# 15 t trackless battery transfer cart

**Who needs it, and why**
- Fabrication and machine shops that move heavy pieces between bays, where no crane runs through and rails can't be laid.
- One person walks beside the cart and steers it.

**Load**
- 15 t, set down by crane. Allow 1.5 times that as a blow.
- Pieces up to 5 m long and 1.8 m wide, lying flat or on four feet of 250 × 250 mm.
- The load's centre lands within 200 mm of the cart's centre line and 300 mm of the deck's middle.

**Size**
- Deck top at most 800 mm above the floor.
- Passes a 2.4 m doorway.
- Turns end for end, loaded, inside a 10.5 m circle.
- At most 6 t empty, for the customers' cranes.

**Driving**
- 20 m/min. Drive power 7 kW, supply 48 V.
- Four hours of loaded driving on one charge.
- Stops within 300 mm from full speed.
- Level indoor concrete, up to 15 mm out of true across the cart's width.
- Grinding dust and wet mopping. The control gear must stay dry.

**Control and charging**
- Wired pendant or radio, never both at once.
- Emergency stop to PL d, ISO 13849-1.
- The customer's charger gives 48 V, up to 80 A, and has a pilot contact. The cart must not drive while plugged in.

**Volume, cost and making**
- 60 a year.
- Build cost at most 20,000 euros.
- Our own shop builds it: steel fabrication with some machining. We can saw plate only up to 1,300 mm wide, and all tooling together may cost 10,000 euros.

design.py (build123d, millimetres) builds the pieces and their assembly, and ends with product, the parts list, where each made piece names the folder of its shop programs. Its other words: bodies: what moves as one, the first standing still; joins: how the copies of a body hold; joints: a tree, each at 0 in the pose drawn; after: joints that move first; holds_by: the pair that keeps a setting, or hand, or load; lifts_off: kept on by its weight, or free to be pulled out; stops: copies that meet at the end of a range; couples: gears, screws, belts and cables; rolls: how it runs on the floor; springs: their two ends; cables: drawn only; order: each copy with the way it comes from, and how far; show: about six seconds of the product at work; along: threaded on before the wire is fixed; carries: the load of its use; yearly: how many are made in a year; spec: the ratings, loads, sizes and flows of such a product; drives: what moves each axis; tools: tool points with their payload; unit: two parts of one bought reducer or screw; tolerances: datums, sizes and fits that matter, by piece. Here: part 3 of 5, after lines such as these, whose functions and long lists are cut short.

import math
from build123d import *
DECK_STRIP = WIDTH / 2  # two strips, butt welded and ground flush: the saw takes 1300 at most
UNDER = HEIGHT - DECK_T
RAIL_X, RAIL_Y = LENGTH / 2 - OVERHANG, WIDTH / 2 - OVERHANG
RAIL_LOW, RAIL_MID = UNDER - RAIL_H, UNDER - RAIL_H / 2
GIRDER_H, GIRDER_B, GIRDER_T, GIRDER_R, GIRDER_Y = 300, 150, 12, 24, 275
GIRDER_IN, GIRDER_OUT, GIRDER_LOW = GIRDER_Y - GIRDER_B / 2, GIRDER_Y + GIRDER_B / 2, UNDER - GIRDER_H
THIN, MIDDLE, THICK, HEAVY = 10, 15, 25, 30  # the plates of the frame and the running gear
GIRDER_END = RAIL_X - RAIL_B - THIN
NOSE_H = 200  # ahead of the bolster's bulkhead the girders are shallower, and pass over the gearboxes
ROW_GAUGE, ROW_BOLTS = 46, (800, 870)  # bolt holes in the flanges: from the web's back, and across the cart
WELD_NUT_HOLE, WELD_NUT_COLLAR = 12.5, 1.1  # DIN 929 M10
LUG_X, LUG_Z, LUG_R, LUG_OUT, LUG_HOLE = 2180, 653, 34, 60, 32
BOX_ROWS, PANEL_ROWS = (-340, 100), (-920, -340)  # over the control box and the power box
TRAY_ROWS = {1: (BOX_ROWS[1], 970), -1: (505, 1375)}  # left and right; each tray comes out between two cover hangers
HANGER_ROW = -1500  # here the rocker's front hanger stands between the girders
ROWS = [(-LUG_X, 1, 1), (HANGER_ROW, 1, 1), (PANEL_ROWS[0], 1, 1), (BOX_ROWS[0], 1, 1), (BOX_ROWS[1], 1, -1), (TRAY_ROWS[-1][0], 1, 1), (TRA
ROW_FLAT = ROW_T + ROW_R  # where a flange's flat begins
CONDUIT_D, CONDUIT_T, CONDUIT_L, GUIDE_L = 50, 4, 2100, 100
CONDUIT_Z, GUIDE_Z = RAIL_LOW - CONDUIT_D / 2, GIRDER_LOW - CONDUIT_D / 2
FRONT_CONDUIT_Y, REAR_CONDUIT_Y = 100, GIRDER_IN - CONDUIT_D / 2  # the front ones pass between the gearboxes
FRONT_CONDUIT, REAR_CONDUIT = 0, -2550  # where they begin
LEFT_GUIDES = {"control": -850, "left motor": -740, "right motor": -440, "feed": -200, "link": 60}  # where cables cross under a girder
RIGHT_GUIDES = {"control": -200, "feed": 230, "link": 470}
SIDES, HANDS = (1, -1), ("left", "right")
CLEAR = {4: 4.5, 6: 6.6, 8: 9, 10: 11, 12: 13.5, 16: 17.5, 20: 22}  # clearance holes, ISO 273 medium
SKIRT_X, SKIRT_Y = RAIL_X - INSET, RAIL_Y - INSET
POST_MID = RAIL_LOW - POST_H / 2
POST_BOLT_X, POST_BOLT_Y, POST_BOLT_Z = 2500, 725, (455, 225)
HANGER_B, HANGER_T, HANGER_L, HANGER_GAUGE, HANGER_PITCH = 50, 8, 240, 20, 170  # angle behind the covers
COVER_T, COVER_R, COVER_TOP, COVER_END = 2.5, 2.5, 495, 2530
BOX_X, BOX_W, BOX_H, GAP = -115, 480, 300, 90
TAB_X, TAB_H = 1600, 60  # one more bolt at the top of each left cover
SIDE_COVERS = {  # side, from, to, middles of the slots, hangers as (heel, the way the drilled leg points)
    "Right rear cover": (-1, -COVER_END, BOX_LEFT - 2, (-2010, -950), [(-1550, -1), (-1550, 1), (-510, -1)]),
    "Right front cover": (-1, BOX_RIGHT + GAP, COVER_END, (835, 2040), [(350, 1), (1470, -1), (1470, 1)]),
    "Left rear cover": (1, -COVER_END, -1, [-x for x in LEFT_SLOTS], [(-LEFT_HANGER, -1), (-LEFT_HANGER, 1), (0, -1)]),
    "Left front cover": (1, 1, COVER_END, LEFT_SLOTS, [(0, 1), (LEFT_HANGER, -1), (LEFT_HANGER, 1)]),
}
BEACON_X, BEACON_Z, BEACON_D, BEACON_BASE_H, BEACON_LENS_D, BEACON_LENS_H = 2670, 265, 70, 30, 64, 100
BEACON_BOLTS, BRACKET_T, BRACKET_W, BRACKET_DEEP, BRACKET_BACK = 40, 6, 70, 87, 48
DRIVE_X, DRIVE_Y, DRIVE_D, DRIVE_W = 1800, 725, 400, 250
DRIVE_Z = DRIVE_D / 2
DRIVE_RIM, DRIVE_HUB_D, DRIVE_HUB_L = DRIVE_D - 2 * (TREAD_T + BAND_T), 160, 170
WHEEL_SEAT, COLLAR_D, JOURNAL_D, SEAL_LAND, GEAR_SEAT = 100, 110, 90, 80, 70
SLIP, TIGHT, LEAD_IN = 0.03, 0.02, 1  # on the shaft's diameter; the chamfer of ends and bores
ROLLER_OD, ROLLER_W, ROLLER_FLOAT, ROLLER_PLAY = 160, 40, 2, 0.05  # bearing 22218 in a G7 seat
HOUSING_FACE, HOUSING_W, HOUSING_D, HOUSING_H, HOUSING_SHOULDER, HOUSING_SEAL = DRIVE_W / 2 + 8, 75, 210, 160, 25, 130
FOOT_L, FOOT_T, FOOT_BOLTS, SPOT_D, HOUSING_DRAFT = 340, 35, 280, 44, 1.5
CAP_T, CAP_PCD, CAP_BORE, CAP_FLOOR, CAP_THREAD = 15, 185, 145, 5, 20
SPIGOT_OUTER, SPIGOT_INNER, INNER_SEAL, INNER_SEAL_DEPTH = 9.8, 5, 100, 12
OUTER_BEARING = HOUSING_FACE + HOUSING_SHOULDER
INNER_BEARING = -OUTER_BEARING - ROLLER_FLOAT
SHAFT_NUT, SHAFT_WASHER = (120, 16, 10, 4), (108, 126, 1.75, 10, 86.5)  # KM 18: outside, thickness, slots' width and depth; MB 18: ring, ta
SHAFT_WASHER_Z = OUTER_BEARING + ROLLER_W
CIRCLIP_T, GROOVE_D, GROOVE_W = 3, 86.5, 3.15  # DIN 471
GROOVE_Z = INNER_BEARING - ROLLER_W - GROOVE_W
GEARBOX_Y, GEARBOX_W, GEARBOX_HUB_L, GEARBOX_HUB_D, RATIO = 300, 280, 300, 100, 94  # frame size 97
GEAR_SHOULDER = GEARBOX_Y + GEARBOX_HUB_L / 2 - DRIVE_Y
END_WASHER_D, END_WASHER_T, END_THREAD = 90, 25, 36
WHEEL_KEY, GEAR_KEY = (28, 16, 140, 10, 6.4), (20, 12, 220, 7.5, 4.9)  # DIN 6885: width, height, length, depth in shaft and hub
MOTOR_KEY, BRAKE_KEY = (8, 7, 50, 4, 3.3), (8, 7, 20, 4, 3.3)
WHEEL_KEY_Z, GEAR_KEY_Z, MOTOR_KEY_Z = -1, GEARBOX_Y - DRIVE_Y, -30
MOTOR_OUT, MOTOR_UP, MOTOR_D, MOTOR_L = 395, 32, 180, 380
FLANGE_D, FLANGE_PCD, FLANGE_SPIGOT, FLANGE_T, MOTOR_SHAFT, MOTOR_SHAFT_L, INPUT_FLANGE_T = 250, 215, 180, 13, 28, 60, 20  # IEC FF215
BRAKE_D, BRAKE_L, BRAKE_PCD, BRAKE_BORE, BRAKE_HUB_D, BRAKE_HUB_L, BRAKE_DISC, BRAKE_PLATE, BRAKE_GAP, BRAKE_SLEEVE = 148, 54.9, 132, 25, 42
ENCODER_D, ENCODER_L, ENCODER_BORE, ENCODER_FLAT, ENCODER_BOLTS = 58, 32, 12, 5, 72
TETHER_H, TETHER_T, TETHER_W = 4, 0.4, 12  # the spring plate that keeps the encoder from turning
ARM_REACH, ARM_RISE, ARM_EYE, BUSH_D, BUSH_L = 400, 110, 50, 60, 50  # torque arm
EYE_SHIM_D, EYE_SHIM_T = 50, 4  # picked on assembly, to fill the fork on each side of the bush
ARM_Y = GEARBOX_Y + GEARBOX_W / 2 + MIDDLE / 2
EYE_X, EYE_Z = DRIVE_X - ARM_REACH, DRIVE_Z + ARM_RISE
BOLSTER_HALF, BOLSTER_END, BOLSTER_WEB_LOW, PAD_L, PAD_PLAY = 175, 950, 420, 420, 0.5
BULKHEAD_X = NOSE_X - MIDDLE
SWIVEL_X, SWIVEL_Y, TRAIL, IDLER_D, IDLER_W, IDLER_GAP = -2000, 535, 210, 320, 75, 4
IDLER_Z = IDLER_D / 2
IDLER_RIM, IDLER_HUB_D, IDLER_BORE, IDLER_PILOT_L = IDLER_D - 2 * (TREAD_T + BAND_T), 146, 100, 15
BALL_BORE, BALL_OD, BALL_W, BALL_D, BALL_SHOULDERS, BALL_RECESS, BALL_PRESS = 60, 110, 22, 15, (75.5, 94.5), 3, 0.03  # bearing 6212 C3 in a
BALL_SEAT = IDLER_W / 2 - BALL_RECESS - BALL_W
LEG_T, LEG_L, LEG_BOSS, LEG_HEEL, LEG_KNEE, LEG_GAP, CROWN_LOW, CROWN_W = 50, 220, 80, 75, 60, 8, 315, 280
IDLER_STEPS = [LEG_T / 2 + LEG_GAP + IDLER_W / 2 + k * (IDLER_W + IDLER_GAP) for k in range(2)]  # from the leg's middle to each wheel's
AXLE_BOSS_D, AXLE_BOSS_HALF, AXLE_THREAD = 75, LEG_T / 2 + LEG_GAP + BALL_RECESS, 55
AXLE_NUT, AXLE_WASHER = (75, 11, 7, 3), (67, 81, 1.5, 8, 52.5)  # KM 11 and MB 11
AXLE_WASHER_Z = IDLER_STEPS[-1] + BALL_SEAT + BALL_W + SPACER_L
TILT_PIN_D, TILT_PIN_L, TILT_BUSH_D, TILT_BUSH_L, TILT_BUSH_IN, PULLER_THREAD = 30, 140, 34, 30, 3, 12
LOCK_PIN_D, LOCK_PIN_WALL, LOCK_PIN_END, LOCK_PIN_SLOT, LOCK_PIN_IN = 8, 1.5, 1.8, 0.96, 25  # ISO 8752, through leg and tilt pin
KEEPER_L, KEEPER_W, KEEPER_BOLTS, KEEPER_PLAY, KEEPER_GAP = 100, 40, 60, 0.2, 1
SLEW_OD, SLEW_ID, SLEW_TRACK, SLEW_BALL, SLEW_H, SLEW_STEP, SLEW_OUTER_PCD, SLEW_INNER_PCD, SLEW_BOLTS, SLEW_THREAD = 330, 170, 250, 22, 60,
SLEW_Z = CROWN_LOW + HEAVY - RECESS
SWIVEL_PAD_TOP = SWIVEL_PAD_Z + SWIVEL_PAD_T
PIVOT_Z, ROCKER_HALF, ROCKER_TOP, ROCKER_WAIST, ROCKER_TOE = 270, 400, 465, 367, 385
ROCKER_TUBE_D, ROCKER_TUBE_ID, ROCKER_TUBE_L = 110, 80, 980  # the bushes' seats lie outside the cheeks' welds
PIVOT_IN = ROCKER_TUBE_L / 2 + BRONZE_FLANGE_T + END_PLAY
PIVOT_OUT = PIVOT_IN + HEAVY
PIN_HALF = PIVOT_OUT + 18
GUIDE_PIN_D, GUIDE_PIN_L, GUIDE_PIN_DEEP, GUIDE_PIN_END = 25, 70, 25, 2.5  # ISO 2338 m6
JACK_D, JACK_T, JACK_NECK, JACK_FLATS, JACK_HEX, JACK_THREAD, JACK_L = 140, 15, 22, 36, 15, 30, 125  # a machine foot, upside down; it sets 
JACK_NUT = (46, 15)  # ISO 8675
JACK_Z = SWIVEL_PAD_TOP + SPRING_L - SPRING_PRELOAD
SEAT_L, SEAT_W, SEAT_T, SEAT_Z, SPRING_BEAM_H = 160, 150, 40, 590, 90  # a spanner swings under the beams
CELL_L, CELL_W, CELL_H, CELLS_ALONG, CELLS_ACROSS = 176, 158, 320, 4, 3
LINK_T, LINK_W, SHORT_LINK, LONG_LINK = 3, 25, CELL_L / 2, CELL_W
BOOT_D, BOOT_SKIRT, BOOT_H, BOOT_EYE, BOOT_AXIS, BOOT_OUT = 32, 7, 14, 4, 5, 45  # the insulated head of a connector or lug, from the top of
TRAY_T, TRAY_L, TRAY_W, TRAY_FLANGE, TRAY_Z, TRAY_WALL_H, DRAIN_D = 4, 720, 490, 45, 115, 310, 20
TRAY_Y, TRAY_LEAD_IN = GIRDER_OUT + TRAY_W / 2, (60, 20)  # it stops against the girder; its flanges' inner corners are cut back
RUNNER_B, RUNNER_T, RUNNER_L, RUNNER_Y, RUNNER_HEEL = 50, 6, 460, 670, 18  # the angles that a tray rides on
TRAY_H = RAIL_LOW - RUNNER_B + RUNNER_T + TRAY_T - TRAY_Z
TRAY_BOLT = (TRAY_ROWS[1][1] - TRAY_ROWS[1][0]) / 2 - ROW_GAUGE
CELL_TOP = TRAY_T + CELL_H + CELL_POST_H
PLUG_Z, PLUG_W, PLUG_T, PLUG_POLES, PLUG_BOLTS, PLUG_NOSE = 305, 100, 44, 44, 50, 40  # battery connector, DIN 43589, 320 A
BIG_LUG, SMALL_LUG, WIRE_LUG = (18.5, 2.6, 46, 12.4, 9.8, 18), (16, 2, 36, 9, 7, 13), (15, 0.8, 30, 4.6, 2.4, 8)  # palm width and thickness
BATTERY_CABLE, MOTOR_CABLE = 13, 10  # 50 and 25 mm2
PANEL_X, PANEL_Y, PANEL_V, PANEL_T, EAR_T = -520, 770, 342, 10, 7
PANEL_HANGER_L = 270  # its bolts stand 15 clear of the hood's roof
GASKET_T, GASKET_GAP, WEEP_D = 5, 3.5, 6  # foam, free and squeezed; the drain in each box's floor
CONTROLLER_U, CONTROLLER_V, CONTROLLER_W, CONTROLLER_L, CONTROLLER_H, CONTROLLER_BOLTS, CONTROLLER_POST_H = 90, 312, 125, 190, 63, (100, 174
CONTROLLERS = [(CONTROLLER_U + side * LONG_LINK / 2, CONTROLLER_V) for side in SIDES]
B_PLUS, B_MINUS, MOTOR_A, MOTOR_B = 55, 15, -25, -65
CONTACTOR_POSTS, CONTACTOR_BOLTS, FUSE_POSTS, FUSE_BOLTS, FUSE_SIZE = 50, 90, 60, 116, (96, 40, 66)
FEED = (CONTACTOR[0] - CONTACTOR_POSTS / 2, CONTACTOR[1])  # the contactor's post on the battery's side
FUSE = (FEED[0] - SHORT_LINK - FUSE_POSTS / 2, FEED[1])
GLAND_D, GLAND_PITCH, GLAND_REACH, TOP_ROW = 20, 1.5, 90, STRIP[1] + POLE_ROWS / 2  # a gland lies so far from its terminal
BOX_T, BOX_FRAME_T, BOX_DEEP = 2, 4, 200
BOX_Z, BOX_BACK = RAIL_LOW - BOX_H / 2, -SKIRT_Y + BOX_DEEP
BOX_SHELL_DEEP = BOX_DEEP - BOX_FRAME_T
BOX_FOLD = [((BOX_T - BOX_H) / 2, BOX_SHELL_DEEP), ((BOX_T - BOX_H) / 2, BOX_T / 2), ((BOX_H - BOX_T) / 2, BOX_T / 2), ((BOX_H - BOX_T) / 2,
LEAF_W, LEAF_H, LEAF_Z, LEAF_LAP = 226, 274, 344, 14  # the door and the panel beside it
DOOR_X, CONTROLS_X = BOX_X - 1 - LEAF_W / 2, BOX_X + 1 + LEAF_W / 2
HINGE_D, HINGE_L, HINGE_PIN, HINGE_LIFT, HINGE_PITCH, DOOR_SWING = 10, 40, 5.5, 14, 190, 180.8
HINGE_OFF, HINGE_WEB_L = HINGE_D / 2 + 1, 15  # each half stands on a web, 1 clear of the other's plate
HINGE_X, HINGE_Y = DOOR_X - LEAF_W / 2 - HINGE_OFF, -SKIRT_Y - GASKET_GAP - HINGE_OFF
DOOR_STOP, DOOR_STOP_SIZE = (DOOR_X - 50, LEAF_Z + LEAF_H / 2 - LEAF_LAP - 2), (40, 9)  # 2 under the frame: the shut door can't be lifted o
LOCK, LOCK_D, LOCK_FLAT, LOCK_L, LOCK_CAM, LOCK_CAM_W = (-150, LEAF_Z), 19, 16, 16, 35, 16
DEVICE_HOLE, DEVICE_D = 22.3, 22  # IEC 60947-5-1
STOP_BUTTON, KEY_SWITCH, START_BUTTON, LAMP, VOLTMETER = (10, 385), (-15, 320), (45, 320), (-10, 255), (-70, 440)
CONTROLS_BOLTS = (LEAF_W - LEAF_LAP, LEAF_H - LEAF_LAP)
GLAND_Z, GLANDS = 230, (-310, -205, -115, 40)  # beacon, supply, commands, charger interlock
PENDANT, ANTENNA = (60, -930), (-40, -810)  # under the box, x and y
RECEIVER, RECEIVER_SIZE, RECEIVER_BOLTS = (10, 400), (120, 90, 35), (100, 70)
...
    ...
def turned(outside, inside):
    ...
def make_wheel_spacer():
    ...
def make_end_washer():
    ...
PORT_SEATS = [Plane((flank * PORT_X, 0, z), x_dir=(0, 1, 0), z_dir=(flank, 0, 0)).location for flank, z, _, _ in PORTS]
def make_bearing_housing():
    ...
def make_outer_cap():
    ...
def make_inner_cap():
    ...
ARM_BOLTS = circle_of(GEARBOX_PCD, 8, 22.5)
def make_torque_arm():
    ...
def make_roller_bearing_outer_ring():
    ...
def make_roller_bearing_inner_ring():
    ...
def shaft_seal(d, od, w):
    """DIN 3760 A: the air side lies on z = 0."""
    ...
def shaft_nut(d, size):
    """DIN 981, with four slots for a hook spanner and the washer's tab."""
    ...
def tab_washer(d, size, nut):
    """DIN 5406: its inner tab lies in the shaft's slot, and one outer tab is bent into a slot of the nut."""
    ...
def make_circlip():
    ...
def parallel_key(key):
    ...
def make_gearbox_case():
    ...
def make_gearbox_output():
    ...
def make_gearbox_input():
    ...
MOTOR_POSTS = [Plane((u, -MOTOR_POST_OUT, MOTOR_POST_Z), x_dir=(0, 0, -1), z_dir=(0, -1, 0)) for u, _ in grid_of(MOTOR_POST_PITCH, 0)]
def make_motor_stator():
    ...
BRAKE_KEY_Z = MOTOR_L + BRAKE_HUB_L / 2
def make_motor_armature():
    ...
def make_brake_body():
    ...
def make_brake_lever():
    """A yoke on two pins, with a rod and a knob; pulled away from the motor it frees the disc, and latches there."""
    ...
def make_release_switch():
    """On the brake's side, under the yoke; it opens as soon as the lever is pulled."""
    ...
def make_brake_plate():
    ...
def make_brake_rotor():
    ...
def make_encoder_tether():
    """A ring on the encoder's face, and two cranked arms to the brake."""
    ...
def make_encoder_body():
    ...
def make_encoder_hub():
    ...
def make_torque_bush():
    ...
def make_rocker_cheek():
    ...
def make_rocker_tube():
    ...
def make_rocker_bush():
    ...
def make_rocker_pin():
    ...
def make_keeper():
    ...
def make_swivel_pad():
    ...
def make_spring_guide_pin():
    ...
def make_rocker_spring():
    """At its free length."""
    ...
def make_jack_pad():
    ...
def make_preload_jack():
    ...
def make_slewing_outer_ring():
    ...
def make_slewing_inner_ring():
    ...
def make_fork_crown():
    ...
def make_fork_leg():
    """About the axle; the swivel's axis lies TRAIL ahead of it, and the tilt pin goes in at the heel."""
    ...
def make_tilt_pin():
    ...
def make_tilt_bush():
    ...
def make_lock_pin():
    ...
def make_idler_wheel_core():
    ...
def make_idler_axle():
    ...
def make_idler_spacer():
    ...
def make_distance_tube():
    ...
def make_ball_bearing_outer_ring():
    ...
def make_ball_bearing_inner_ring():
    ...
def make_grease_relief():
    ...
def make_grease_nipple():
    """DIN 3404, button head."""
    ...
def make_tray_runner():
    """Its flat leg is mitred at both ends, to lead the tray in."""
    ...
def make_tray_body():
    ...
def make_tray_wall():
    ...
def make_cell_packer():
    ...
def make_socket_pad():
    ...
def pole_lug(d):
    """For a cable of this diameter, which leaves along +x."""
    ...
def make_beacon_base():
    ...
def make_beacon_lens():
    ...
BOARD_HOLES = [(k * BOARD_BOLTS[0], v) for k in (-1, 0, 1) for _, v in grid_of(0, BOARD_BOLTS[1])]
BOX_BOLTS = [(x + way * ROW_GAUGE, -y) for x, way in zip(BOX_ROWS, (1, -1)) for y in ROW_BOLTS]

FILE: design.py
def make_box_shell():
    """Back, floor and roof; it lies on its back, about the box's middle."""
    with BuildPart() as shell:
        with BuildSketch(Plane.YZ):
            add(folded(BOX_FOLD, BOX_T, BOX_T))
        extrude(amount=BOX_W / 2 - BOX_T, both=True)
        with Locations((-BOX_X, -BOX_Z)):
            with Locations(*[(x, GLAND_Z) for x in GLANDS]):
                Hole(GLAND_D / 2 + 0.1)
            with Locations(BOARD):
                with Locations(*BOARD_HOLES):
                    Hole(STANDOFF_D / 2)
            with Locations(RECEIVER):
                with Locations(*grid_of(*RECEIVER_BOLTS)):
                    Hole(CLEAR[4] / 2)
            with Locations(SAFETY):
                with Locations(*grid_of(0, SAFETY_BOLTS)):
                    Hole(CLEAR[4] / 2)
        with Locations(*[Plane((x - BOX_X, BOX_H / 2, BOX_BACK - y), z_dir=(0, 1, 0)) for x, y in BOX_BOLTS]):
            Hole(CLEAR[12] / 2, BOX_T)  # a size over, for the scatter of the welded frame
        with Locations(*[Plane((x - BOX_X, -BOX_H / 2, BOX_BACK - y), z_dir=(0, -1, 0)) for x, y in (PENDANT, ANTENNA)]):
            Hole(GLAND_D / 2 + 0.1, BOX_T)
        with Locations(Plane((DOOR_X - BOX_X, -BOX_H / 2, BOX_SHELL_DEEP - 20), z_dir=(0, -1, 0))):
            Hole(WEEP_D / 2, BOX_T)
    return shell.part


CLINCH_HOLE = 8.7
BRACKET_NUTS = [(ISOLATOR_Y + BRACKET_BOLT_OUT, ISOLATOR_Z + v) for _, v in grid_of(0, BRACKET_BOLT_PITCH)]


def box_side(nuts):
    with BuildPart() as side:
        with BuildSketch() as outline:
            Rectangle(BOX_SHELL_DEEP, BOX_H, align=(Align.MAX, Align.CENTER))
            fillet(outline.vertices().group_by(Axis.X)[-1], 2 * BOX_T)
            for y, z in nuts:
                with Locations((y - BOX_BACK, z - BOX_Z)):
                    Circle(CLINCH_HOLE / 2, mode=Mode.SUBTRACT)
        extrude(amount=BOX_T)
    return side.part


def make_box_rear_side():
    return box_side([])


def make_box_front_side():
    return box_side(BRACKET_NUTS)


def make_box_frame():
    with BuildPart() as frame:
        with BuildSketch():
            with Locations((BOX_X, BOX_Z)):
                Rectangle(BOX_W, BOX_H)
            with Locations((DOOR_X, LEAF_Z), (CONTROLS_X, LEAF_Z)):
                RectangleRounded(LEAF_W - 2 * LEAF_LAP, LEAF_H - 2 * LEAF_LAP, 8, mode=Mode.SUBTRACT)
        extrude(amount=BOX_FRAME_T)
        with Locations((CONTROLS_X, LEAF_Z)):
            with Locations(*grid_of(*CONTROLS_BOLTS)):
                Hole(4 / 2)
    return frame.part


def make_box_door():
    with BuildPart() as door:
        with BuildSketch():
            with Locations((DOOR_X, LEAF_Z)):
                RectangleRounded(LEAF_W, LEAF_H, 3)
        extrude(amount=BOX_T)
        with BuildSketch():
            with Locations(LOCK):
                Circle(LOCK_D / 2 + 0.1)
                Rectangle(2 * LOCK_D, LOCK_FLAT + 0.2, mode=Mode.INTERSECT)
        extrude(amount=BOX_T, mode=Mode.SUBTRACT)
    return door.part


def make_door_stop():
    with BuildPart() as tab:
        Box(*DOOR_STOP_SIZE, BOX_FRAME_T, align=(Align.CENTER, Align.MIN, Align.MIN))
    return tab.part


def make_box_gasket():
    with BuildPart() as gasket:
        with BuildSketch():
            RectangleRounded(LEAF_W, LEAF_H, 3)
            RectangleRounded(LEAF_W - 2 * LEAF_LAP, LEAF_H - 2 * LEAF_LAP, 8, mode=Mode.SUBTRACT)
            with Locations(*grid_of(*CONTROLS_BOLTS)):
                Circle(CLEAR[4] / 2, mode=Mode.SUBTRACT)
        extrude(amount=GASKET_T)
    return gasket.part


def make_control_panel():
    with BuildPart() as panel:
        with BuildSketch():
            with Locations((CONTROLS_X, LEAF_Z)):
                RectangleRounded(LEAF_W, LEAF_H, 3)
                with Locations(*grid_of(*CONTROLS_BOLTS)):
                    Circle(CLEAR[4] / 2, mode=Mode.SUBTRACT)
            with Locations(STOP_BUTTON, KEY_SWITCH, START_BUTTON, LAMP, VOLTMETER):
                Circle(DEVICE_HOLE / 2, mode=Mode.SUBTRACT)
            with Locations(KEY_SWITCH, START_BUTTON):
                Rectangle(3.2, 12.95, align=(Align.CENTER, Align.MIN), mode=Mode.SUBTRACT)  # notch against turning
        extrude(amount=BOX_T)
    return panel.part


def make_relay_board():
    with BuildPart() as board:
        Box(BOARD_W, BOARD_H, BOARD_T, align=UP)
        with Locations(*BOARD_HOLES):
            Hole(4.3 / 2)
    return board.part


def hinge_half(way):
    long = (HINGE_L - 1) / 2
    with BuildPart() as half:
        with Locations((0, 0, way * (HINGE_L - long) / 2)):
            Cylinder(HINGE_D / 2, long)
        fillet(half.edges().filter_by(GeomType.CIRCLE).sort_by(lambda e: way * e.center().Z)[-1], 0.36 * HINGE_D)
    return half.part


def make_hinge_lower_half():
    with BuildPart() as half:
        add(hinge_half(-1))
        with Locations((0, 0, -0.5)):
            Box(4, HINGE_OFF + GASKET_GAP, HINGE_WEB_L, align=(Align.MAX, Align.MIN, Align.MAX))  # web, to the frame
        Cylinder(HINGE_D / 2 - 0.5, 1)  # thrust ring
        Cylinder(HINGE_PIN / 2, HINGE_LIFT, align=UP)
        chamfer(half.edges().group_by(Axis.Z)[-1], 0.8)
    return half.part


def make_hinge_upper_half():
    with BuildPart() as half:
        add(hinge_half(1))
        with Locations((0, 0, 0.5)):
            Box(2 * HINGE_OFF, HINGE_OFF - BOX_T, HINGE_WEB_L, align=Align.MIN)  # web, onto the door
        Cylinder(HINGE_PIN / 2 + 0.1, HINGE_LIFT + 1, align=UP, mode=Mode.SUBTRACT)
    return half.part


def make_lock_barrel():
    with BuildPart() as barrel:
        Cylinder(LOCK_D / 2, LOCK_L, align=DOWN)
        Box(LOCK_D, LOCK_FLAT, 2 * LOCK_L, mode=Mode.INTERSECT)
        Cylinder(23 / 2, 2.5, align=UP)
        chamfer(barrel.edges().group_by(Axis.Z)[-1], 1)
        Hole(13.1 / 2)
    return barrel.part


LOCK_ROOT, LOCK_SQUARE, LOCK_CAM_T, LOCK_RAMP = -LOCK_L - 0.2, 7, 2, (6, 3)


def make_lock_plug():
    with BuildPart() as plug:
        with Locations((0, 0, 2.5)):
            Cylinder(13 / 2, 2.5 - LOCK_ROOT, align=DOWN)
            Box(2.3, 7.8, 10, align=DOWN, mode=Mode.SUBTRACT)  # keyway
        with Locations((0, 0, LOCK_ROOT - LOCK_CAM_T)):
            Box(LOCK_SQUARE, LOCK_SQUARE, LOCK_CAM_T, align=UP)
            Cylinder(4 / 2, 9.5, align=UP, mode=Mode.SUBTRACT)
    return plug.part


def make_lock_cam():
    """Cranked forward, to bear behind the box's frame; its edges are bent back as ramps, which draw the door onto the gasket."""
    root, grip, t = LOCK_ROOT, -BOX_T - GASKET_GAP - BOX_FRAME_T, LOCK_CAM_T
    face = [(s * (LOCK_CAM_W / 2 - inset), grip - drop) for s, inset, drop in ((-1, 0, LOCK_RAMP[1]), (-1, LOCK_RAMP[0], 0), (1, LOCK_RAMP[0], 0), (1, 0, LOCK_RAMP[1]))]
    with BuildPart() as cam:
        with BuildSketch(Plane.XZ):
            Polygon((-8, root), (-8, root - t), (15 + t, root - t), (15 + t, grip), (15, grip), (15, root), align=None)
        extrude(amount=LOCK_CAM_W / 2, both=True)
        with BuildSketch(Plane.YZ.offset(15 + t)):
            Polygon(*[(y, z - t) for y, z in face], *face[::-1], align=None)
        extrude(amount=LOCK_CAM - 15 - t)
        with Locations((0, 0, root)):
            Box(LOCK_SQUARE, LOCK_SQUARE, t, align=DOWN, mode=Mode.SUBTRACT)
    return cam.part


def thin_nut(d, flats, t):
    with BuildPart() as nut:
        with BuildSketch():
            RegularPolygon(flats / 2, 6, major_radius=False)
            Circle(d / 2, mode=Mode.SUBTRACT)
        extrude(amount=t)
    return nut.part


def make_device_nut():
    with BuildPart() as nut:
        with Locations((0, 0, -BOX_T)):
            Cylinder(29 / 2, 5, align=DOWN)
            with PolarLocations(29 / 2, 12):
                Cylinder(1.3, 5, align=DOWN, mode=Mode.SUBTRACT)
        Hole(DEVICE_D / 2, 10)
    return nut.part


def barrel_end():
    """Section of a switch's barrel where the contacts clip on."""
    with BuildSketch(Plane.XY.offset(-12)) as section:
        Circle(DEVICE_D / 2)
        Rectangle(DEVICE_D - 4, DEVICE_D, mode=Mode.INTERSECT)
    return section.sketch


def make_stop_button_body():
    with BuildPart() as body:
        Cylinder(29.5 / 2, 11, align=UP)
        fillet(body.edges().group_by(Axis.Z)[-1], 1.2)
        Cylinder(DEVICE_D / 2, 12, align=DOWN)
        extrude(barrel_end(), amount=-4)
        with Locations((0, 0, 11)):
            Hole(9.15, 5.8)  # the head's stem slides here
    return body.part


def make_stop_button_head():
    with BuildPart() as head:
        with Locations((0, 0, 20)):
            Cylinder(40 / 2, 19, align=UP)
        fillet(head.edges().group_by(Axis.Z)[-1], 9.5)
        fillet(head.edges().group_by(Axis.Z)[0], 1.5)
        with Locations((0, 0, 10.2)):
            Cylinder(9.1, 12, align=UP)
    return head.part


def make_switch_head():
    with BuildPart() as head:
        Cylinder(30 / 2, 9, align=UP)
        chamfer(head.edges().group_by(Axis.Z)[-1], 1.5)
        Cylinder(DEVICE_D / 2, 12, align=DOWN)
        extrude(barrel_end(), amount=-4)
        with Locations((0, 11.5, 0)):
            Box(3, 2.4, 1.6, align=DOWN)  # lug that sits in the hole's notch
        with Locations((0, 0, 9)):
            Hole(9.65, 7)
    return head.part


def make_switch_lock():
    with BuildPart() as lock:
        with Locations((0, 0, 2)):
            Cylinder(19 / 2, 8.5, align=UP)
            Box(2, 8, 22, align=UP)  # the key's blade
        with BuildSketch(Plane.YZ):
            with Locations((0, 32)):
                RectangleRounded(24, 20, 7)
            with Locations((0, 37)):
                Circle(2.5, mode=Mode.SUBTRACT)
        extrude(amount=1, both=True)
    return lock.part


def make_button_cap():
    with BuildPart() as cap:
        with Locations((0, 0, 2)):
            Cylinder(19 / 2, 7.5, align=UP)
        fillet(cap.edges().group_by(Axis.Z)[-1], 1)
    return cap.part


CARRIER_DEEP, ELEMENT_DEEP = 20, 25
DEVICE_DEEP, KEY_DEEP = CARRIER_DEEP + ELEMENT_DEEP, CARRIER_DEEP + 3 * ELEMENT_DEEP


def contact_block(*stacks):
    """So many contact elements, one behind the other, on each of the head's two plungers."""
    with BuildPart() as block:
        with Locations((0, 0, -CARRIER_DEEP)):
            Box(30, 34, 8, align=UP)  # carrier, clipped on the barrel
        extrude(barrel_end(), amount=-4, mode=Mode.SUBTRACT)
        with Locations(*[(u, 0, -CARRIER_DEEP - ELEMENT_DEEP * (k + 1)) for (u, _), count in zip(grid_of(10, 0), stacks) for k in range(count)]):
            Box(9.7, 40, ELEMENT_DEEP, align=UP)
            with GridLocations(0, 34, 1, 2):
                Box(7, 8, 8, align=UP, mode=Mode.SUBTRACT)  # its two terminals
    return block.part


def make_contact_block():
    return contact_block(1, 1)


def make_key_contacts():
    """Three separate contacts close for the pendant, one for the radio."""
    return contact_block(3, 1)


def make_lamp_body():
    with BuildPart() as body:
        Cylinder(29 / 2, 3, align=UP)
        Cylinder(DEVICE_D / 2, DEVICE_DEEP - 3, align=DOWN)
        with Locations(*[(s * 6, 0, 3 - DEVICE_DEEP) for s in SIDES]):
            Box(10, 13, 6, align=UP, mode=Mode.SUBTRACT)  # terminal bays
    return body.part


def make_lamp_lens():
    with BuildPart() as lens:
        with Locations((0, 0, 3)):
            Cylinder(27 / 2, 9, align=UP)
        fillet(lens.edges().group_by(Axis.Z)[-1], 3.6)
    return lens.part


def make_voltmeter():
    with BuildPart() as meter:
        add(make_lamp_body())
        Cylinder(29 / 2, 9, align=UP)
        chamfer(meter.edges().group_by(Axis.Z)[-1], 1)
        with Locations((0, 0, 9)):
            Box(20, 10, 0.5, align=DOWN, mode=Mode.SUBTRACT)  # its window
    return meter.part


def make_receiver():
    with BuildPart() as case:
        Box(*RECEIVER_SIZE, align=UP)
        fillet(case.edges().filter_by(Axis.Z) + case.edges().group_by(Axis.Z)[-1], 4)
        with Locations(*grid_of(*RECEIVER_BOLTS)):
            Cylinder(4 / 2, 9, align=UP, mode=Mode.SUBTRACT)
    return case.part


def make_safety_relay():
    with BuildPart() as relay:
        Box(*SAFETY_SIZE, align=UP)
        with Locations(*[(0, v, SAFETY_SIZE[2]) for _, v in grid_of(0, SAFETY_SIZE[1])]):
            Box(SAFETY_SIZE[0], 40, 25, align=DOWN, mode=Mode.SUBTRACT)  # the terminals lie on these steps
        with Locations(*grid_of(0, SAFETY_BOLTS)):
            Cylinder(4 / 2, 10, align=UP, mode=Mode.SUBTRACT)
    return relay.part


GLAND_H, BULKHEAD_L = 27, 9


def bulkhead(outline, bore):
    """A fitting with a hexagon on the panel at z = 0 and an M20 x 1.5 thread through it."""
    with BuildPart() as fitting:
        with BuildSketch():
            RegularPolygon(25 / 2, 6, major_radius=False)
        extrude(amount=6.5)
        revolve(half_section([(GLAND_D / 2, -BULKHEAD_L), (GLAND_D / 2, 6.5), *outline]), Axis.Z)
        if bore:
            Hole(bore / 2)
    return fitting.part


def make_gland():
    return bulkhead([(10.6, 6.5), (10.6, 8), (12, 8), (12, 20), (10.5, 25), (7.7, GLAND_H)], 13)


def make_pendant_socket():
    return bulkhead([(11, 6.5), (11, 14), (14, 14), (14, 32), (12, 34)], 0)


def make_antenna():
    return bulkhead([(8, 6.5), (8, 20), (6, 56), (3, 60)], 0)


# ================================================================ standard fasteners
FLANGE_HEADS = {8: (13, 8.1, 18, 1.2), 10: (15, 9.2, 22.3, 1.5), 12: (16, 11.5, 26.6, 1.8)}  # DIN 6921: flats, height, flange, its edge
HEX_HEADS = {10: (16, 6.4), 16: (24, 10), 20: (30, 12.5)}  # ISO 4017
CAP_HEADS = {6: (10, 5), 12: (18, 10)}  # ISO 4762: head, key
TERMINAL_L, POLE_SCREW_L = 21, 22  # what stands out under washers and cap


def hexagon(flats, high):
    with BuildPart() as head:
        with BuildSketch():
            RegularPolygon(flats / 2, 6, major_radius=False)
        extrude(amount=high)
        Cone(0.475 * flats + 1.732 * high, 0.475 * flats, high, align=UP, mode=Mode.INTERSECT)
    return head.part


def shank(d, length):
    return half_section([(d / 2 - 0.6, -length), (d / 2, 0.6 - length), (d / 2, 0)])


def hex_bolt(d, length):
    with BuildPart() as bolt:
        add(hexagon(*HEX_HEADS[d]))
        revolve(shank(d, length), Axis.Z)
    return bolt.part


def flange_bolt(d, length):
    flats, high, flange, edge = FLANGE_HEADS[d]
    with BuildPart() as bolt:
        add(hexagon(flats, high))
        revolve(half_section([(flange / 2, 0), (flange / 2, edge), (flats / 2 - 0.2, edge + 0.22 * (flange - flats))]), Axis.Z)
        revolve(shank(d, length), Axis.Z)
    return bolt.part


def cap_screw(d, length):
    head, key = CAP_HEADS[d]
    with BuildPart() as screw:
        Cylinder(head / 2, d, align=UP)
        chamfer(screw.edges().group_by(Axis.Z)[-1], d / 12)
        revolve(shank(d, length), Axis.Z)
        with BuildSketch(Plane.XY.offset(d)):
            RegularPolygon(key / 2, 6, major_radius=False)
        extrude(amount=-0.55 * d, mode=Mode.SUBTRACT)
    return screw.part


def pan_screw(length):
    with BuildPart() as screw:
        Cylinder(4, 3.1, align=UP)
        fillet(screw.edges().group_by(Axis.Z)[-1], 1.6)
        revolve(shank(4, length), Axis.Z)
        with Locations((0, 0, 3.1)):
            Box(4, 0.9, 1.8, align=DOWN, mode=Mode.SUBTRACT)
            Box(0.9, 4, 1.8, align=DOWN, mode=Mode.SUBTRACT)
    return screw.part


def make_terminal_screw():
    """With its two captive washers, pressed flat."""
    with BuildPart() as screw:
        Cylinder(20 / 2, 2, align=UP)
        with Locations((0, 0, 2)):
            Cylinder(22 / 2, 2, align=UP)
        with Locations((0, 0, 4)):
            add(hexagon(*HEX_HEADS[10]))
        revolve(shank(10, TERMINAL_L), Axis.Z)
    return screw.part


def make_pole_screw():
    with BuildPart() as screw:
        Cylinder(12, BOOT_H - BOOT_EYE, align=UP)
        with Locations((0, 0, BOOT_H - BOOT_EYE)):
            add(hexagon(19, 8))
        revolve(shank(10, POLE_SCREW_L), Axis.Z)
    return screw.part


def make_weld_nut():
    with BuildPart() as nut:
        add(hexagon(17, 8))
        Cylinder(WELD_NUT_HOLE / 2 - 0.05, WELD_NUT_COLLAR, align=DOWN)
        Hole(10 / 2)
    return nut.part


def make_torque_nut():
    with BuildPart() as nut:
        add(hexagon(30, 18))
        revolve(half_section([(14.1, 17), (14.1, 21), (12, 24)]), Axis.Z)
        Hole(20 / 2)
    return nut.part


def ring(bore, outside, low, high):
    return turned([(outside / 2, low), (outside / 2, high)], [(bore / 2, low), (bore / 2, high)])


def make_clinch_nut():
    return turned([(CLINCH_HOLE / 2, -0.9), (CLINCH_HOLE / 2, 0), (5.5, 0), (5.5, 4)], [(3, -0.9), (3, 4)])


# ================================================================ places; lists run left, right
ENDS = (-1, 1)  # rear, front
OVER, BACK = Rot(180, 0, 0), Rot(0, 180, 0)
OUTRIGGERS = [(x, side, way) for x, *ways in ROWS for side, way in zip(SIDES, ways)]
CROSS_MEMBERS = [(x, way) for x, way, _ in ROWS if x != HANGER_ROW]

GUSSETS = [(x, side, way) for x, side, way in OUTRIGGERS if abs(x) != LUG_X and not TRAY_ROWS[side][0] < x < TRAY_ROWS[side][1]]
GUSSET_OFF = ROW_FLAT + THIN / 2  # just past the outrigger's bend
CORNERS = {hand: [(end, hand * end) for end in ENDS] for hand in SIDES}
HANGERS = [(x, side, way) for side, _, _, _, hangers in SIDE_COVERS.values() for x, way in hangers]
RUNNERS = [(x, side, way) for side in SIDES for x, way in zip(TRAY_ROWS[side], SIDES)]
CONDUITS = [*[(FRONT_CONDUIT, side * FRONT_CONDUIT_Y) for side in SIDES], (REAR_CONDUIT, -REAR_CONDUIT_Y)]
GUIDES = [(x, side) for side, guides in zip(SIDES, (LEFT_GUIDES, RIGHT_GUIDES)) for x in guides.values()]
TUBE_ENDS = [*[along(x + CONDUIT_L * (end > 0), y, CONDUIT_Z, end) for x, y in CONDUITS for end in ENDS],
             *[across(x, side * GIRDER_Y + end * GUIDE_L / 2, GUIDE_Z, end) for x, side in GUIDES for end in ENDS]]
COVERS = {name: across(0, side * (SKIRT_Y + COVER_T), 0, -side) for name, (side, *_) in SIDE_COVERS.items()}
COVER_BOLTS = [(x, side * (SKIRT_Y + COVER_T), z, side) for name, (side, *_) in SIDE_COVERS.items() for x, z in side_cover_bolts(name)]

SHAFTS = [across(DRIVE_X, side * DRIVE_Y, DRIVE_Z, side) for side in SIDES]
HOUSINGS = [shaft * turn * Pos(0, 0, HOUSING_FACE) for shaft in SHAFTS for turn in (Pos(), BACK)]  # outer, inner
CAPS = [housing * Pos(0, 0, HOUSING_W) for housing in HOUSINGS]
FEET = [housing * Plane((u, HOUSING_H - FOOT_T, HOUSING_W / 2), z_dir=(0, -1, 0)).location for housing in HOUSINGS for u, _ in grid_of(FOOT_BOLTS, 0)]
ROLLERS = [shaft * Pos(0, 0, z) for shaft in SHAFTS for z in (OUTER_BEARING, INNER_BEARING - ROLLER_W)]
SHAFT_ENDS = [shaft * Pos(0, 0, GEAR_SHOULDER - GEARBOX_HUB_L) * OVER for shaft in SHAFTS]
GEARBOXES = [across(DRIVE_X, side * GEARBOX_Y, DRIVE_Z, -1) for side in SIDES]
MOTORS = [along(DRIVE_X + MOTOR_OUT, side * GEARBOX_Y, DRIVE_Z + MOTOR_UP, 1) * Rot(0, 0, -90 * side) for side in SIDES]
BRAKES = [motor * Pos(0, 0, MOTOR_L) for motor in MOTORS]
BRAKE_BACKS = [brake * Pos(0, 0, BRAKE_L) for brake in BRAKES]
ENCODERS = [back * Pos(0, 0, TETHER_H) for back in BRAKE_BACKS]
EYES = [across(EYE_X, side * ARM_Y, EYE_Z, way * side) for side in SIDES for way in SIDES]  # looking outboard, inboard
EYE_HALF = BUSH_L / 2 + EYE_SHIM_T + THIN

SWIVELS = [Pos(SWIVEL_X, side * SWIVEL_Y, 0) for side in SIDES]
AXLES = [Plane((SWIVEL_X - TRAIL, side * SWIVEL_Y, IDLER_Z), x_dir=(0, 0, -side), z_dir=(0, side, 0)).location for side in SIDES]  # their y points aft, along the tilt pin
AXLE_ENDS = [axle * turn for axle in AXLES for turn in (Pos(), BACK)]  # outboard, inboard
IDLERS = [end * Pos(0, 0, z) for end in AXLE_ENDS for z in IDLER_STEPS]
HUB_ENDS = [idler * turn for idler in IDLERS for turn in (Pos(), BACK)]  # the nut's side, the leg's side
TILT_PINS = [axle * Rot(-90, 0, 0) for axle in AXLES]
KEEPER = along(SWIVEL_X + PIVOT_OUT, 0, PIVOT_Z + PIN_KEEPER, 1)

TRAYS = [Pos(sum(TRAY_ROWS[side]) / 2, side * TRAY_Y, TRAY_Z) * Rot(0, 0, -90 * side) for side in SIDES]
CELL_ROWS = [(k - (CELLS_ACROSS - 1) / 2) * CELL_W for k in range(CELLS_ACROSS)]
CELL_STEPS = [(k - (CELLS_ALONG - 1) / 2) * CELL_L for k in range(CELLS_ALONG)]
LAST_POST = CELL_STEPS[-1] + SHORT_LINK / 2
TRAY_LUGS = [tray * Pos(-CELL_W, s * LAST_POST, CELL_TOP) * Rot(0, 0, 180) for tray in TRAYS for s in SIDES]  # plus, minus
LINKS_ALONG = [((-1) ** k * CELL_W, v + CELL_L / 2) for k, v in enumerate(CELL_STEPS[:-1])]  # the middle one is the tray's fuse
LINKS_ACROSS = [(s * CELL_W / 2, v - (-1) ** k * s * SHORT_LINK / 2) for k, v in enumerate(CELL_STEPS) for s in SIDES]
CELL_POSTS = [(u, v + w) for u in CELL_ROWS for v in CELL_STEPS for w, _ in grid_of(SHORT_LINK, 0)]
PACKERS = [*[along(s * (TRAY_W / 2 - TRAY_T), 0, TRAY_T + CELL_H / 2, -s) for s in SIDES], *[across(0, s * (TRAY_L / 2 - TRAY_T), TRAY_T + CELL_H / 2, -s) for s in SIDES]]
TRAY_NUTS = [tray * Pos(TRAY_Y - ROW_BOLTS[0], s * TRAY_BOLT, TRAY_H) for tray in TRAYS for s in SIDES]
PLUGS = [Plane((sum(TRAY_ROWS[side]) / 2, side * (TRAY_Y + TRAY_W / 2 + THIN), PLUG_Z), x_dir=(-1, 0, 0), z_dir=(0, side, 0)).location for side in SIDES]  # both are pulled aft

PANEL = across(PANEL_X, PANEL_Y, 0, 1)
PANEL_FACE = PANEL * Pos(0, 0, PANEL_T)
HOOD = PANEL_FACE * Pos(0, PANEL_V)
BRACKET_BACK_FACE = ISOLATOR_Y + ISOLATOR_T


def panel_post(u, v, links=0, turn=0):
    """On a post of the power panel, over so many links' thickness; a lug there points aft unless turned."""
    return PANEL_FACE * Pos(u, v, CONTROLLER_POST_H + links * LINK_T) * Rot(0, 0, turn)


def controller_post(k, v, links=0):
    """A lug there points away from the other controller."""
    return panel_post(CONTROLLERS[k][0], CONTROLLER_V + v, links, 180 * k)


FEED_LUG, RETURN_LUG = panel_post(*FEED, 2, 135), controller_post(1, B_MINUS, 1)
CONTROLLER_LUGS = [controller_post(k, v) for k in range(2) for v in (MOTOR_A, MOTOR_B)]
CHARGE_LUGS = [panel_post(FUSE[0] - FUSE_POSTS / 2, FUSE[1], 1, 90), controller_post(0, B_MINUS, 1)]  # plus, minus
CONVERTER_LUG = RETURN_LUG * Pos(0, 0, BIG_LUG[1]) * Rot(0, 0, 45)
PANEL_TERMINALS = [controller_post(0, B_PLUS, 1), controller_post(1, B_PLUS, 2), panel_post(FEED[0] + CONTACTOR_POSTS, FEED[1], 2), panel_post(FEED[0] - SHORT_LINK, FEED[1], 2),
                   FEED_LUG * Pos(0, 0, BIG_LUG[1]), CONVERTER_LUG * Pos(0, 0, WIRE_LUG[1]), *[lug * Pos(0, 0, SMALL_LUG[1]) for lug in (*CONTROLLER_LUGS, *CHARGE_LUGS)]]
MOTOR_LUGS = [motor * post.location for side, motor in zip(SIDES, MOTORS) for post in MOTOR_POSTS[::side]]
ISOLATOR_LUGS = [across(ISOLATOR[0], BRACKET_BACK_FACE + ISOLATOR_POST_H, ISOLATOR[1] + s * ISOLATOR_POSTS / 2, 1) * Rot(0, 0, 180) for s in SIDES]  # in, out
BRACKET_SCREWS = [(x + u, z + v) for x, z in (ISOLATOR, CHARGE_SOCKET) for u, v in grid_of(ISOLATOR_BOLTS, ISOLATOR_BOLTS)]

BOX_WALL, BOX_FRONT = across(0, BOX_BACK, 0, -1), across(0, -SKIRT_Y, 0, -1)
LEAVES = BOX_FRONT * Pos(0, 0, GASKET_GAP)
BOX_FACE = LEAVES * Pos(0, 0, BOX_T)
BOARD_PLACE = BOX_WALL * Pos(*BOARD, STANDOFF_H)
BULKHEADS = [*[across(x, BOX_BACK, GLAND_Z, 1) for x in GLANDS], *[Pos(x, y, RAIL_LOW - BOX_H) * OVER for x, y in (PENDANT, ANTENNA)]]
HINGES = [Pos(HINGE_X, HINGE_Y, LEAF_Z + v) for _, v in grid_of(0, HINGE_PITCH)]
DEVICES = {name: BOX_FACE * Pos(*at) for name, at in {"Stop button": STOP_BUTTON, "Key switch": KEY_SWITCH, "Start button": START_BUTTON, "Lamp": LAMP, "Voltmeter": VOLTMETER}.items()}
LOCK_PLACE = BOX_FACE * Pos(*LOCK)


def hanging(x, y, way, length):
    """A hanger with its heel here, whose drilled leg faces outboard and points this way along the cart."""
    side = math.copysign(1, y)
    return Plane((x, y, RAIL_LOW - length / 2), x_dir=(0, 0, -way * side), z_dir=(0, -side, 0)).location


def at(places, piece):
    """A copy of the piece at each place."""
    return [place * piece for place in places]


if __name__ == "__main__":
    bolt_8, bolt_10, screw_6, screw_4, nut_10 = flange_bolt(8, 12), flange_bolt(10, 20), cap_screw(6, 16), pan_screw(8), make_weld_nut()
    washer_20, nipple, pole_screw, gland = ring(21, 37, 0, 3), make_grease_nipple(), make_pole_screw(), make_gland()
    device_nut, contacts, switch_head = make_device_nut(), make_contact_block(), make_switch_head()
    assembly = Compound(children=[
        *at([Pos(0, side * DECK_STRIP / 2, UNDER) for side in SIDES], make_deck_plate()),  # Deck plate
        *at([across(0, side * RAIL_Y, RAIL_MID, -side) for side in SIDES], make_side_rail()),  # Side rail
        *at([along(end * RAIL_X, 0, RAIL_MID, -end) for end in ENDS], make_end_rail()),  # End rail
        *at([Pos(0, side * GIRDER_Y, UNDER - GIRDER_H / 2) for side in SIDES], make_girder()),  # Girder
        *at([along(-GIRDER_END, side * GIRDER_Y, UNDER - GIRDER_H / 2, -1) for side in SIDES], make_girder_end_plate()),  # Girder end plate
        *at([Pos(0, side * GIRDER_Y, UNDER - NOSE_H / 2) for side in SIDES], make_girder_nose()),  # Girder nose
        *at([along(GIRDER_END, side * GIRDER_Y, UNDER - NOSE_H / 2, 1) for side in SIDES], make_nose_end_plate()),  # Nose end plate
        *at([Plane((x, side * GIRDER_OUT, RAIL_MID), x_dir=(0, side, 0), z_dir=(way, 0, 0)).location for x, side, way in OUTRIGGERS], make_outrigger()),  # Outrigger
        *at([along(x, 0, RAIL_MID, way) for x, way in CROSS_MEMBERS], make_cross_member()),  # Cross member
        *at([along(x + way * GUSSET_OFF - side * THIN / 2, side * GIRDER_OUT, RAIL_LOW, side) for x, side, way in GUSSETS], make_gusset()),  # Gusset
        along(BULKHEAD_X, 0, 0, 1) * make_bolster_bulkhead(),  # Bolster bulkhead-1
        *at([along(DRIVE_X + BOLSTER_HALF + MIDDLE / 2 - side * MIDDLE / 2, 0, 0, side) for side in SIDES], make_bolster_plate()),  # Bolster plate
        along(DRIVE_X + BOLSTER_HALF, 0, 0, 1) * make_bolster_tie(),  # Bolster tie-1
        *at([across(DRIVE_X, side * (DRIVE_Y - MIDDLE / 2), UNDER, side) for side in SIDES], make_bolster_web()),  # Bolster web
        *at([Pos(DRIVE_X, side * (DRIVE_Y + s * (HOUSING_FACE + HOUSING_W / 2)), GIRDER_LOW) * OVER for side in SIDES for s in SIDES], make_bearing_pad()),  # Bearing pad
        *at([across(EYE_X, side * ARM_Y + s * (EYE_HALF - THIN / 2) + THIN / 2, EYE_Z, -1) for side in SIDES for s in SIDES], make_torque_lug()),  # Torque lug
        *at([along(SWIVEL_X + end * PIVOT_IN, 0, 0, end) for end in ENDS], make_pivot_hanger()),  # Pivot hanger
        *at([Pos(SWIVEL_X + end * (ROCKER_HALF + THICK / 2), side * GIRDER_Y, GIRDER_LOW - THIN) for side in SIDES for end in ENDS], make_rocker_stop()),  # Rocker stop
        *at([along(SWIVEL_X + end * (SEAT_L + MIDDLE) / 2 - side * MIDDLE / 2, 0, 0, side) for side in SIDES for end in ENDS], make_spring_beam()),  # Spring beam
        *at([p * Pos(0, 0, SEAT_Z) for p in SWIVELS], make_spring_seat()),  # Spring seat
        *at([along(x, y, CONDUIT_Z, 1) for x, y in CONDUITS], make_conduit()),  # Conduit
        *at([across(x, side * GIRDER_Y - GUIDE_L / 2, GUIDE_Z, 1) for x, side in GUIDES], make_cable_guide()),  # Cable guide
        *at(TUBE_ENDS, make_end_bush()),  # End bush
        *at([along(end * (LUG_X - THICK / 2) - side * THICK / 2, side * RAIL_Y, LUG_Z, side) for side in SIDES for end in ENDS], make_lifting_lug()),  # Lifting lug
        *at([Plane((end * SKIRT_X, side * SKIRT_Y, POST_MID), x_dir=(0, 0, 1), z_dir=(0, -side, 0)).location for end, side in CORNERS[1]], make_corner_post()),  # Corner post
        *at([Plane((end * SKIRT_X, side * SKIRT_Y, POST_MID), x_dir=(0, 0, -1), z_dir=(0, -side, 0)).location for end, side in CORNERS[-1]], make_mirrored_corner_post()),  # Mirrored corner post
        *at([hanging(x, side * SKIRT_Y, way, HANGER_L) for x, side, way in HANGERS], make_cover_hanger()),  # Cover hanger
        *at([hanging(x + ROW_FLAT, PANEL_Y, 1, PANEL_HANGER_L) for x in PANEL_ROWS], make_panel_hanger()),  # Panel hanger
        *at([across(end * TAB_X, SKIRT_Y, TAB_BOLT_Z, -1) for end in ENDS], make_cover_tab()),  # Cover tab
        *at([Plane((x + way * RUNNER_HEEL, side * RUNNER_Y, RAIL_LOW - RUNNER_B), x_dir=(0, -way, 0), z_dir=(0, 0, 1)).location for x, side, way in RUNNERS], make_tray_runner()),  # Tray runner
        *at([along(end * (BEACON_X - BRACKET_BACK), 0, 0, end) for end in ENDS], make_beacon_bracket()),  # Beacon bracket

        COVERS["Right rear cover"] * make_right_rear_cover(),  # Right rear cover-1
        COVERS["Right front cover"] * make_right_front_cover(),  # Right front cover-1
        COVERS["Left rear cover"] * make_left_rear_cover(),  # Left rear cover-1
        COVERS["Left front cover"] * make_left_front_cover(),  # Left front cover-1
        *at([along(end * (SKIRT_X + COVER_T), 0, 0, -end) for end in ENDS], make_end_cover()),  # End cover
        *at([across(*bolt) for bolt in COVER_BOLTS], bolt_8),  # Side cover bolt
        *at([along(end * (SKIRT_X + COVER_T), side * POST_BOLT_Y, z, end) for end in ENDS for side in SIDES for z in POST_BOLT_Z], bolt_8),  # End cover bolt
        *at([Pos(end * BEACON_X, 0, BEACON_Z) for end in ENDS], make_beacon_base()),  # Beacon base
        *at([Pos(end * BEACON_X, 0, BEACON_Z) for end in ENDS], make_beacon_lens()),  # Beacon lens
        *at([Pos(end * BEACON_X, v, BEACON_Z - BRACKET_T) * OVER for end in ENDS for _, v in grid_of(0, BEACON_BOLTS)], cap_screw(6, 20)),  # Beacon screw

        *at(SHAFTS, make_drive_wheel_core()),  # Drive wheel core
        *at(SHAFTS, tyre_band(DRIVE_RIM, DRIVE_W)),  # Drive tyre band
        *at(SHAFTS, tyre_tread(DRIVE_D, DRIVE_W)),  # Drive tyre
        *at(SHAFTS, make_drive_shaft()),  # Drive shaft
        *at([p * key_seat(*SHAFT_KEYS[0]).location for p in SHAFTS], parallel_key(WHEEL_KEY)),  # Wheel key
        *at([p * key_seat(*SHAFT_KEYS[1]).location for p in SHAFTS], parallel_key(GEAR_KEY)),  # Gearbox key
        *at([p * Pos(0, 0, DRIVE_HUB_L / 2) for p in SHAFTS], make_wheel_spacer()),  # Wheel spacer
        *at(HOUSINGS, make_bearing_housing()),  # Bearing housing
        *at([p * PORT_SEATS[0] for p in HOUSINGS], nipple),  # Housing nipple
        *at([p * PORT_SEATS[1] for p in HOUSINGS], make_grease_relief()),  # Grease relief
        *at([p * Pos(0, 0, LEAD_IN) for p in HOUSINGS], shaft_seal(COLLAR_D, HOUSING_SEAL, 12)),  # Housing seal
        *at(ROLLERS, make_roller_bearing_outer_ring()),  # Roller bearing outer ring
        *at(ROLLERS, make_roller_bearing_inner_ring()),  # Roller bearing inner ring
        *at([p * Pos(0, 0, SHAFT_WASHER_Z) for p in SHAFTS], tab_washer(JOURNAL_D, SHAFT_WASHER, SHAFT_NUT)),  # Shaft tab washer
        *at([p * Pos(0, 0, SHAFT_WASHER_Z + SHAFT_WASHER[2]) for p in SHAFTS], shaft_nut(JOURNAL_D, SHAFT_NUT)),  # Shaft lock nut
        *at([p * Pos(0, 0, GROOVE_Z + GROOVE_W - CIRCLIP_T) for p in SHAFTS], make_circlip()),  # Circlip
        *at(CAPS[::2], make_outer_cap()),  # Outer cap
        *at(CAPS[1::2], make_inner_cap()),  # Inner cap
        *at([p * Pos(0, 0, CAP_T - LEAD_IN) * OVER for p in CAPS[1::2]], shaft_seal(SEAL_LAND, INNER_SEAL, 10)),  # Cap seal
        *at([p * Pos(u, v, CAP_T) for p in CAPS for u, v in circle_of(CAP_PCD, 4, 45)], flange_bolt(10, 30)),  # Cap bolt
        *at([p * Plane((0, HOUSING_H, HOUSING_W / 2), x_dir=(1, 0, 0), z_dir=(0, 1, 0)).location for p in HOUSINGS], make_housing_shim()),  # Housing shim
        *at(FEET, washer_20),  # Housing washer
        *at([p * Pos(0, 0, 3) for p in FEET], hex_bolt(20, 65)),  # Housing bolt
        *at(GEARBOXES, make_gearbox_case()),  # Gearbox case
        *at(GEARBOXES, make_gearbox_output()),  # Gearbox output
        *at(MOTORS, make_gearbox_input()),  # Gearbox input
        *at(SHAFT_ENDS, make_end_washer()),  # End washer
        *at([p * Pos(0, 0, END_WASHER_T) for p in SHAFT_ENDS], hex_bolt(20, 60)),  # Shaft end bolt, thread lock
        *at([across(DRIVE_X, side * ARM_Y + MIDDLE / 2, DRIVE_Z, -1) for side in SIDES], make_torque_arm()),  # Torque arm
        *at([across(DRIVE_X + u, side * (ARM_Y + MIDDLE / 2), DRIVE_Z + v, side) for side in SIDES for u, v in ARM_BOLTS], hex_bolt(16, 35)),  # Torque arm bolt, thread lock
        *at(EYES[::2], make_torque_bush()),  # Torque bush
        *at([p * Pos(0, 0, BUSH_L / 2) for p in EYES], make_torque_shim()),  # Torque shim
        *at([p * Pos(0, 0, EYE_HALF) for p in EYES], washer_20),  # Torque washer
        *at([p * Pos(0, 0, EYE_HALF + 3) for p in EYES[1::2]], hex_bolt(20, 120)),  # Torque bolt
        *at([p * Pos(0, 0, EYE_HALF + 3) for p in EYES[::2]], make_torque_nut()),  # Torque nut
        *at(MOTORS, make_motor_stator()),  # Motor stator
        *at(MOTORS, make_motor_armature()),  # Motor rotor
        *at([p * key_seat(MOTOR_SHAFT, MOTOR_KEY, MOTOR_KEY_Z).location for p in MOTORS], parallel_key(MOTOR_KEY)),  # Motor key
        *at([p * key_seat(BRAKE_BORE, BRAKE_KEY, BRAKE_KEY_Z).location for p in MOTORS], parallel_key(BRAKE_KEY)),  # Brake key
        *at([p * Pos(u, v, FLANGE_T) for p in MOTORS for u, v in circle_of(FLANGE_PCD, 4, 45)], cap_screw(12, 30)),  # Motor screw
        *at(BRAKES, make_brake_body()),  # Brake body
        *at(BRAKES, make_brake_plate()),  # Brake plate
        *at(BRAKES, make_brake_rotor()),  # Brake disc
        *at(BRAKES, make_brake_lever()),  # Brake lever
        *at(BRAKES, make_release_switch()),  # Release switch
        *at([p * Pos(u, v) for p in BRAKE_BACKS for u, v in circle_of(BRAKE_PCD, 3, 90)], cap_screw(6, 70)),  # Brake screw
        *at(ENCODERS, make_encoder_body()),  # Encoder body
        *at(ENCODERS, make_encoder_hub()),  # Encoder hub
        *at(BRAKE_BACKS, make_encoder_tether()),  # Encoder tether
        *at([p * Pos(u, 0, TETHER_T) for p in BRAKE_BACKS for u, _ in grid_of(ENCODER_BOLTS, 0)], screw_4),  # Encoder screw
        *at(MOTOR_LUGS, pole_lug(MOTOR_CABLE)),  # Motor lug
        *at([p * Pos(0, 0, BOOT_EYE) for p in MOTOR_LUGS], pole_screw),  # Motor pole screw

        *at([along(SWIVEL_X + end * ROCKER_HALF, 0, 0, end) for end in ENDS], make_rocker_cheek()),  # Rocker cheek
        along(SWIVEL_X, 0, PIVOT_Z, 1) * make_rocker_tube(),  # Rocker tube-1
        *at([along(SWIVEL_X + end * ROCKER_TUBE_L / 2, 0, PIVOT_Z, end) for end in ENDS], make_rocker_bush()),  # Rocker bush
        along(SWIVEL_X, 0, PIVOT_Z, 1) * make_rocker_pin(),  # Rocker pin-1
        KEEPER * make_keeper(),  # Keeper-1
        *at([KEEPER * Pos(u, 0, THIN) for u, _ in grid_of(KEEPER_BOLTS, 0)], flange_bolt(12, 30)),  # Keeper bolt
        *at([along(SWIVEL_X + end * PIN_HALF, 0, PIVOT_Z, end) for end in ENDS], nipple),  # Grease nipple
        *at([p * Pos(0, 0, SWIVEL_PAD_TOP) * OVER for p in SWIVELS], make_swivel_pad()),  # Swivel pad
        *at([p * Pos(0, 0, SWIVEL_PAD_TOP - GUIDE_PIN_DEEP) for p in SWIVELS], make_spring_guide_pin()),  # Spring guide pin
        *at([p * Pos(0, 0, SWIVEL_PAD_TOP) for p in SWIVELS], make_rocker_spring()),  # Rocker spring
        *at([p * Pos(0, 0, JACK_Z) for p in SWIVELS], make_jack_pad()),  # Jack pad
        *at([p * Pos(0, 0, JACK_Z) for p in SWIVELS], make_preload_jack()),  # Preload jack
        *at([p * Pos(0, 0, SEAT_Z) * OVER for p in SWIVELS], thin_nut(JACK_THREAD, *JACK_NUT)),  # Jack nut
        *at([p * Pos(0, 0, SLEW_Z) for p in SWIVELS], make_slewing_outer_ring()),  # Slewing bearing outer ring
        *at([p * Pos(0, 0, SLEW_Z) for p in SWIVELS], make_slewing_inner_ring()),  # Slewing bearing inner ring
        *at([p * Pos(u, v, SWIVEL_PAD_TOP) for p in SWIVELS for u, v in circle_of(SLEW_OUTER_PCD, SLEW_BOLTS, 22.5)], hex_bolt(16, 80)),  # Swivel pad bolt
        *at([p * Pos(u, v, SLEW_Z + SLEW_H - SLEW_STEP) for p in SWIVELS for u, v in circle_of(SLEW_INNER_PCD, SLEW_BOLTS, 22.5)], hex_bolt(16, 70)),  # Fork bolt
        *at([p * Pos(0, 0, CROWN_LOW) for p in SWIVELS], make_fork_crown()),  # Fork crown
        *at([across(SWIVEL_X - TRAIL, side * SWIVEL_Y + LEG_T / 2, IDLER_Z, -1) for side in SIDES], make_fork_leg()),  # Fork leg
        *at(AXLES, make_idler_axle()),  # Idler axle
        *at([p * turn * Pos(0, 0, TILT_BUSH_IN) for p in TILT_PINS for turn in (Pos(), BACK)], make_tilt_bush()),  # Tilt bush
        *at([p * Pos(0, 0, LEG_HEEL) for p in TILT_PINS], make_tilt_pin()),  # Tilt pin
        *at([p * Pos(0, LEG_HEEL - LOCK_PIN_IN, LEG_T / 2) for p in AXLES], make_lock_pin()),  # Lock pin
        *at([p * Pos(0, 0, AXLE_WASHER_Z) for p in AXLE_ENDS], tab_washer(AXLE_THREAD, AXLE_WASHER, AXLE_NUT)),  # Axle tab washer
        *at([p * Pos(0, 0, AXLE_WASHER_Z + AXLE_WASHER[2]) for p in AXLE_ENDS], shaft_nut(AXLE_THREAD, AXLE_NUT)),  # Axle lock nut
        *at([p * Pos(0, 0, BALL_SEAT + BALL_W) for p in IDLERS], make_idler_spacer()),  # Idler spacer
        *at([p * Pos(0, 0, -BALL_SEAT) for p in IDLERS], make_distance_tube()),  # Distance tube
        *at([p * Pos(0, 0, BALL_SEAT) for p in HUB_ENDS], make_ball_bearing_outer_ring()),  # Ball bearing outer ring
        *at([p * Pos(0, 0, BALL_SEAT) for p in HUB_ENDS], make_ball_bearing_inner_ring()),  # Ball bearing inner ring
        *at(IDLERS, make_idler_wheel_core()),  # Idler wheel core
        *at(IDLERS, tyre_band(IDLER_RIM, IDLER_W)),  # Idler tyre band
        *at(IDLERS, tyre_tread(IDLER_D, IDLER_W)),  # Idler tyre

        *at(TRAYS, make_tray_body()),  # Tray body
        *at([p * along(s * (TRAY_W / 2 - TRAY_T), 0, TRAY_T, s) for p in TRAYS for s in SIDES], make_tray_wall()),  # Tray wall
        *at([p * Pos(0, 0, -THIN) for p in PLUGS], make_socket_pad()),  # Socket pad
        *at(TRAY_NUTS, nut_10),  # Tray nut
        *at([p * Pos(0, 0, -TRAY_T - RUNNER_T) * OVER for p in TRAY_NUTS], bolt_10),  # Tray bolt
        *at([p * packer for p in TRAYS for packer in PACKERS], make_cell_packer()),  # Cell packer
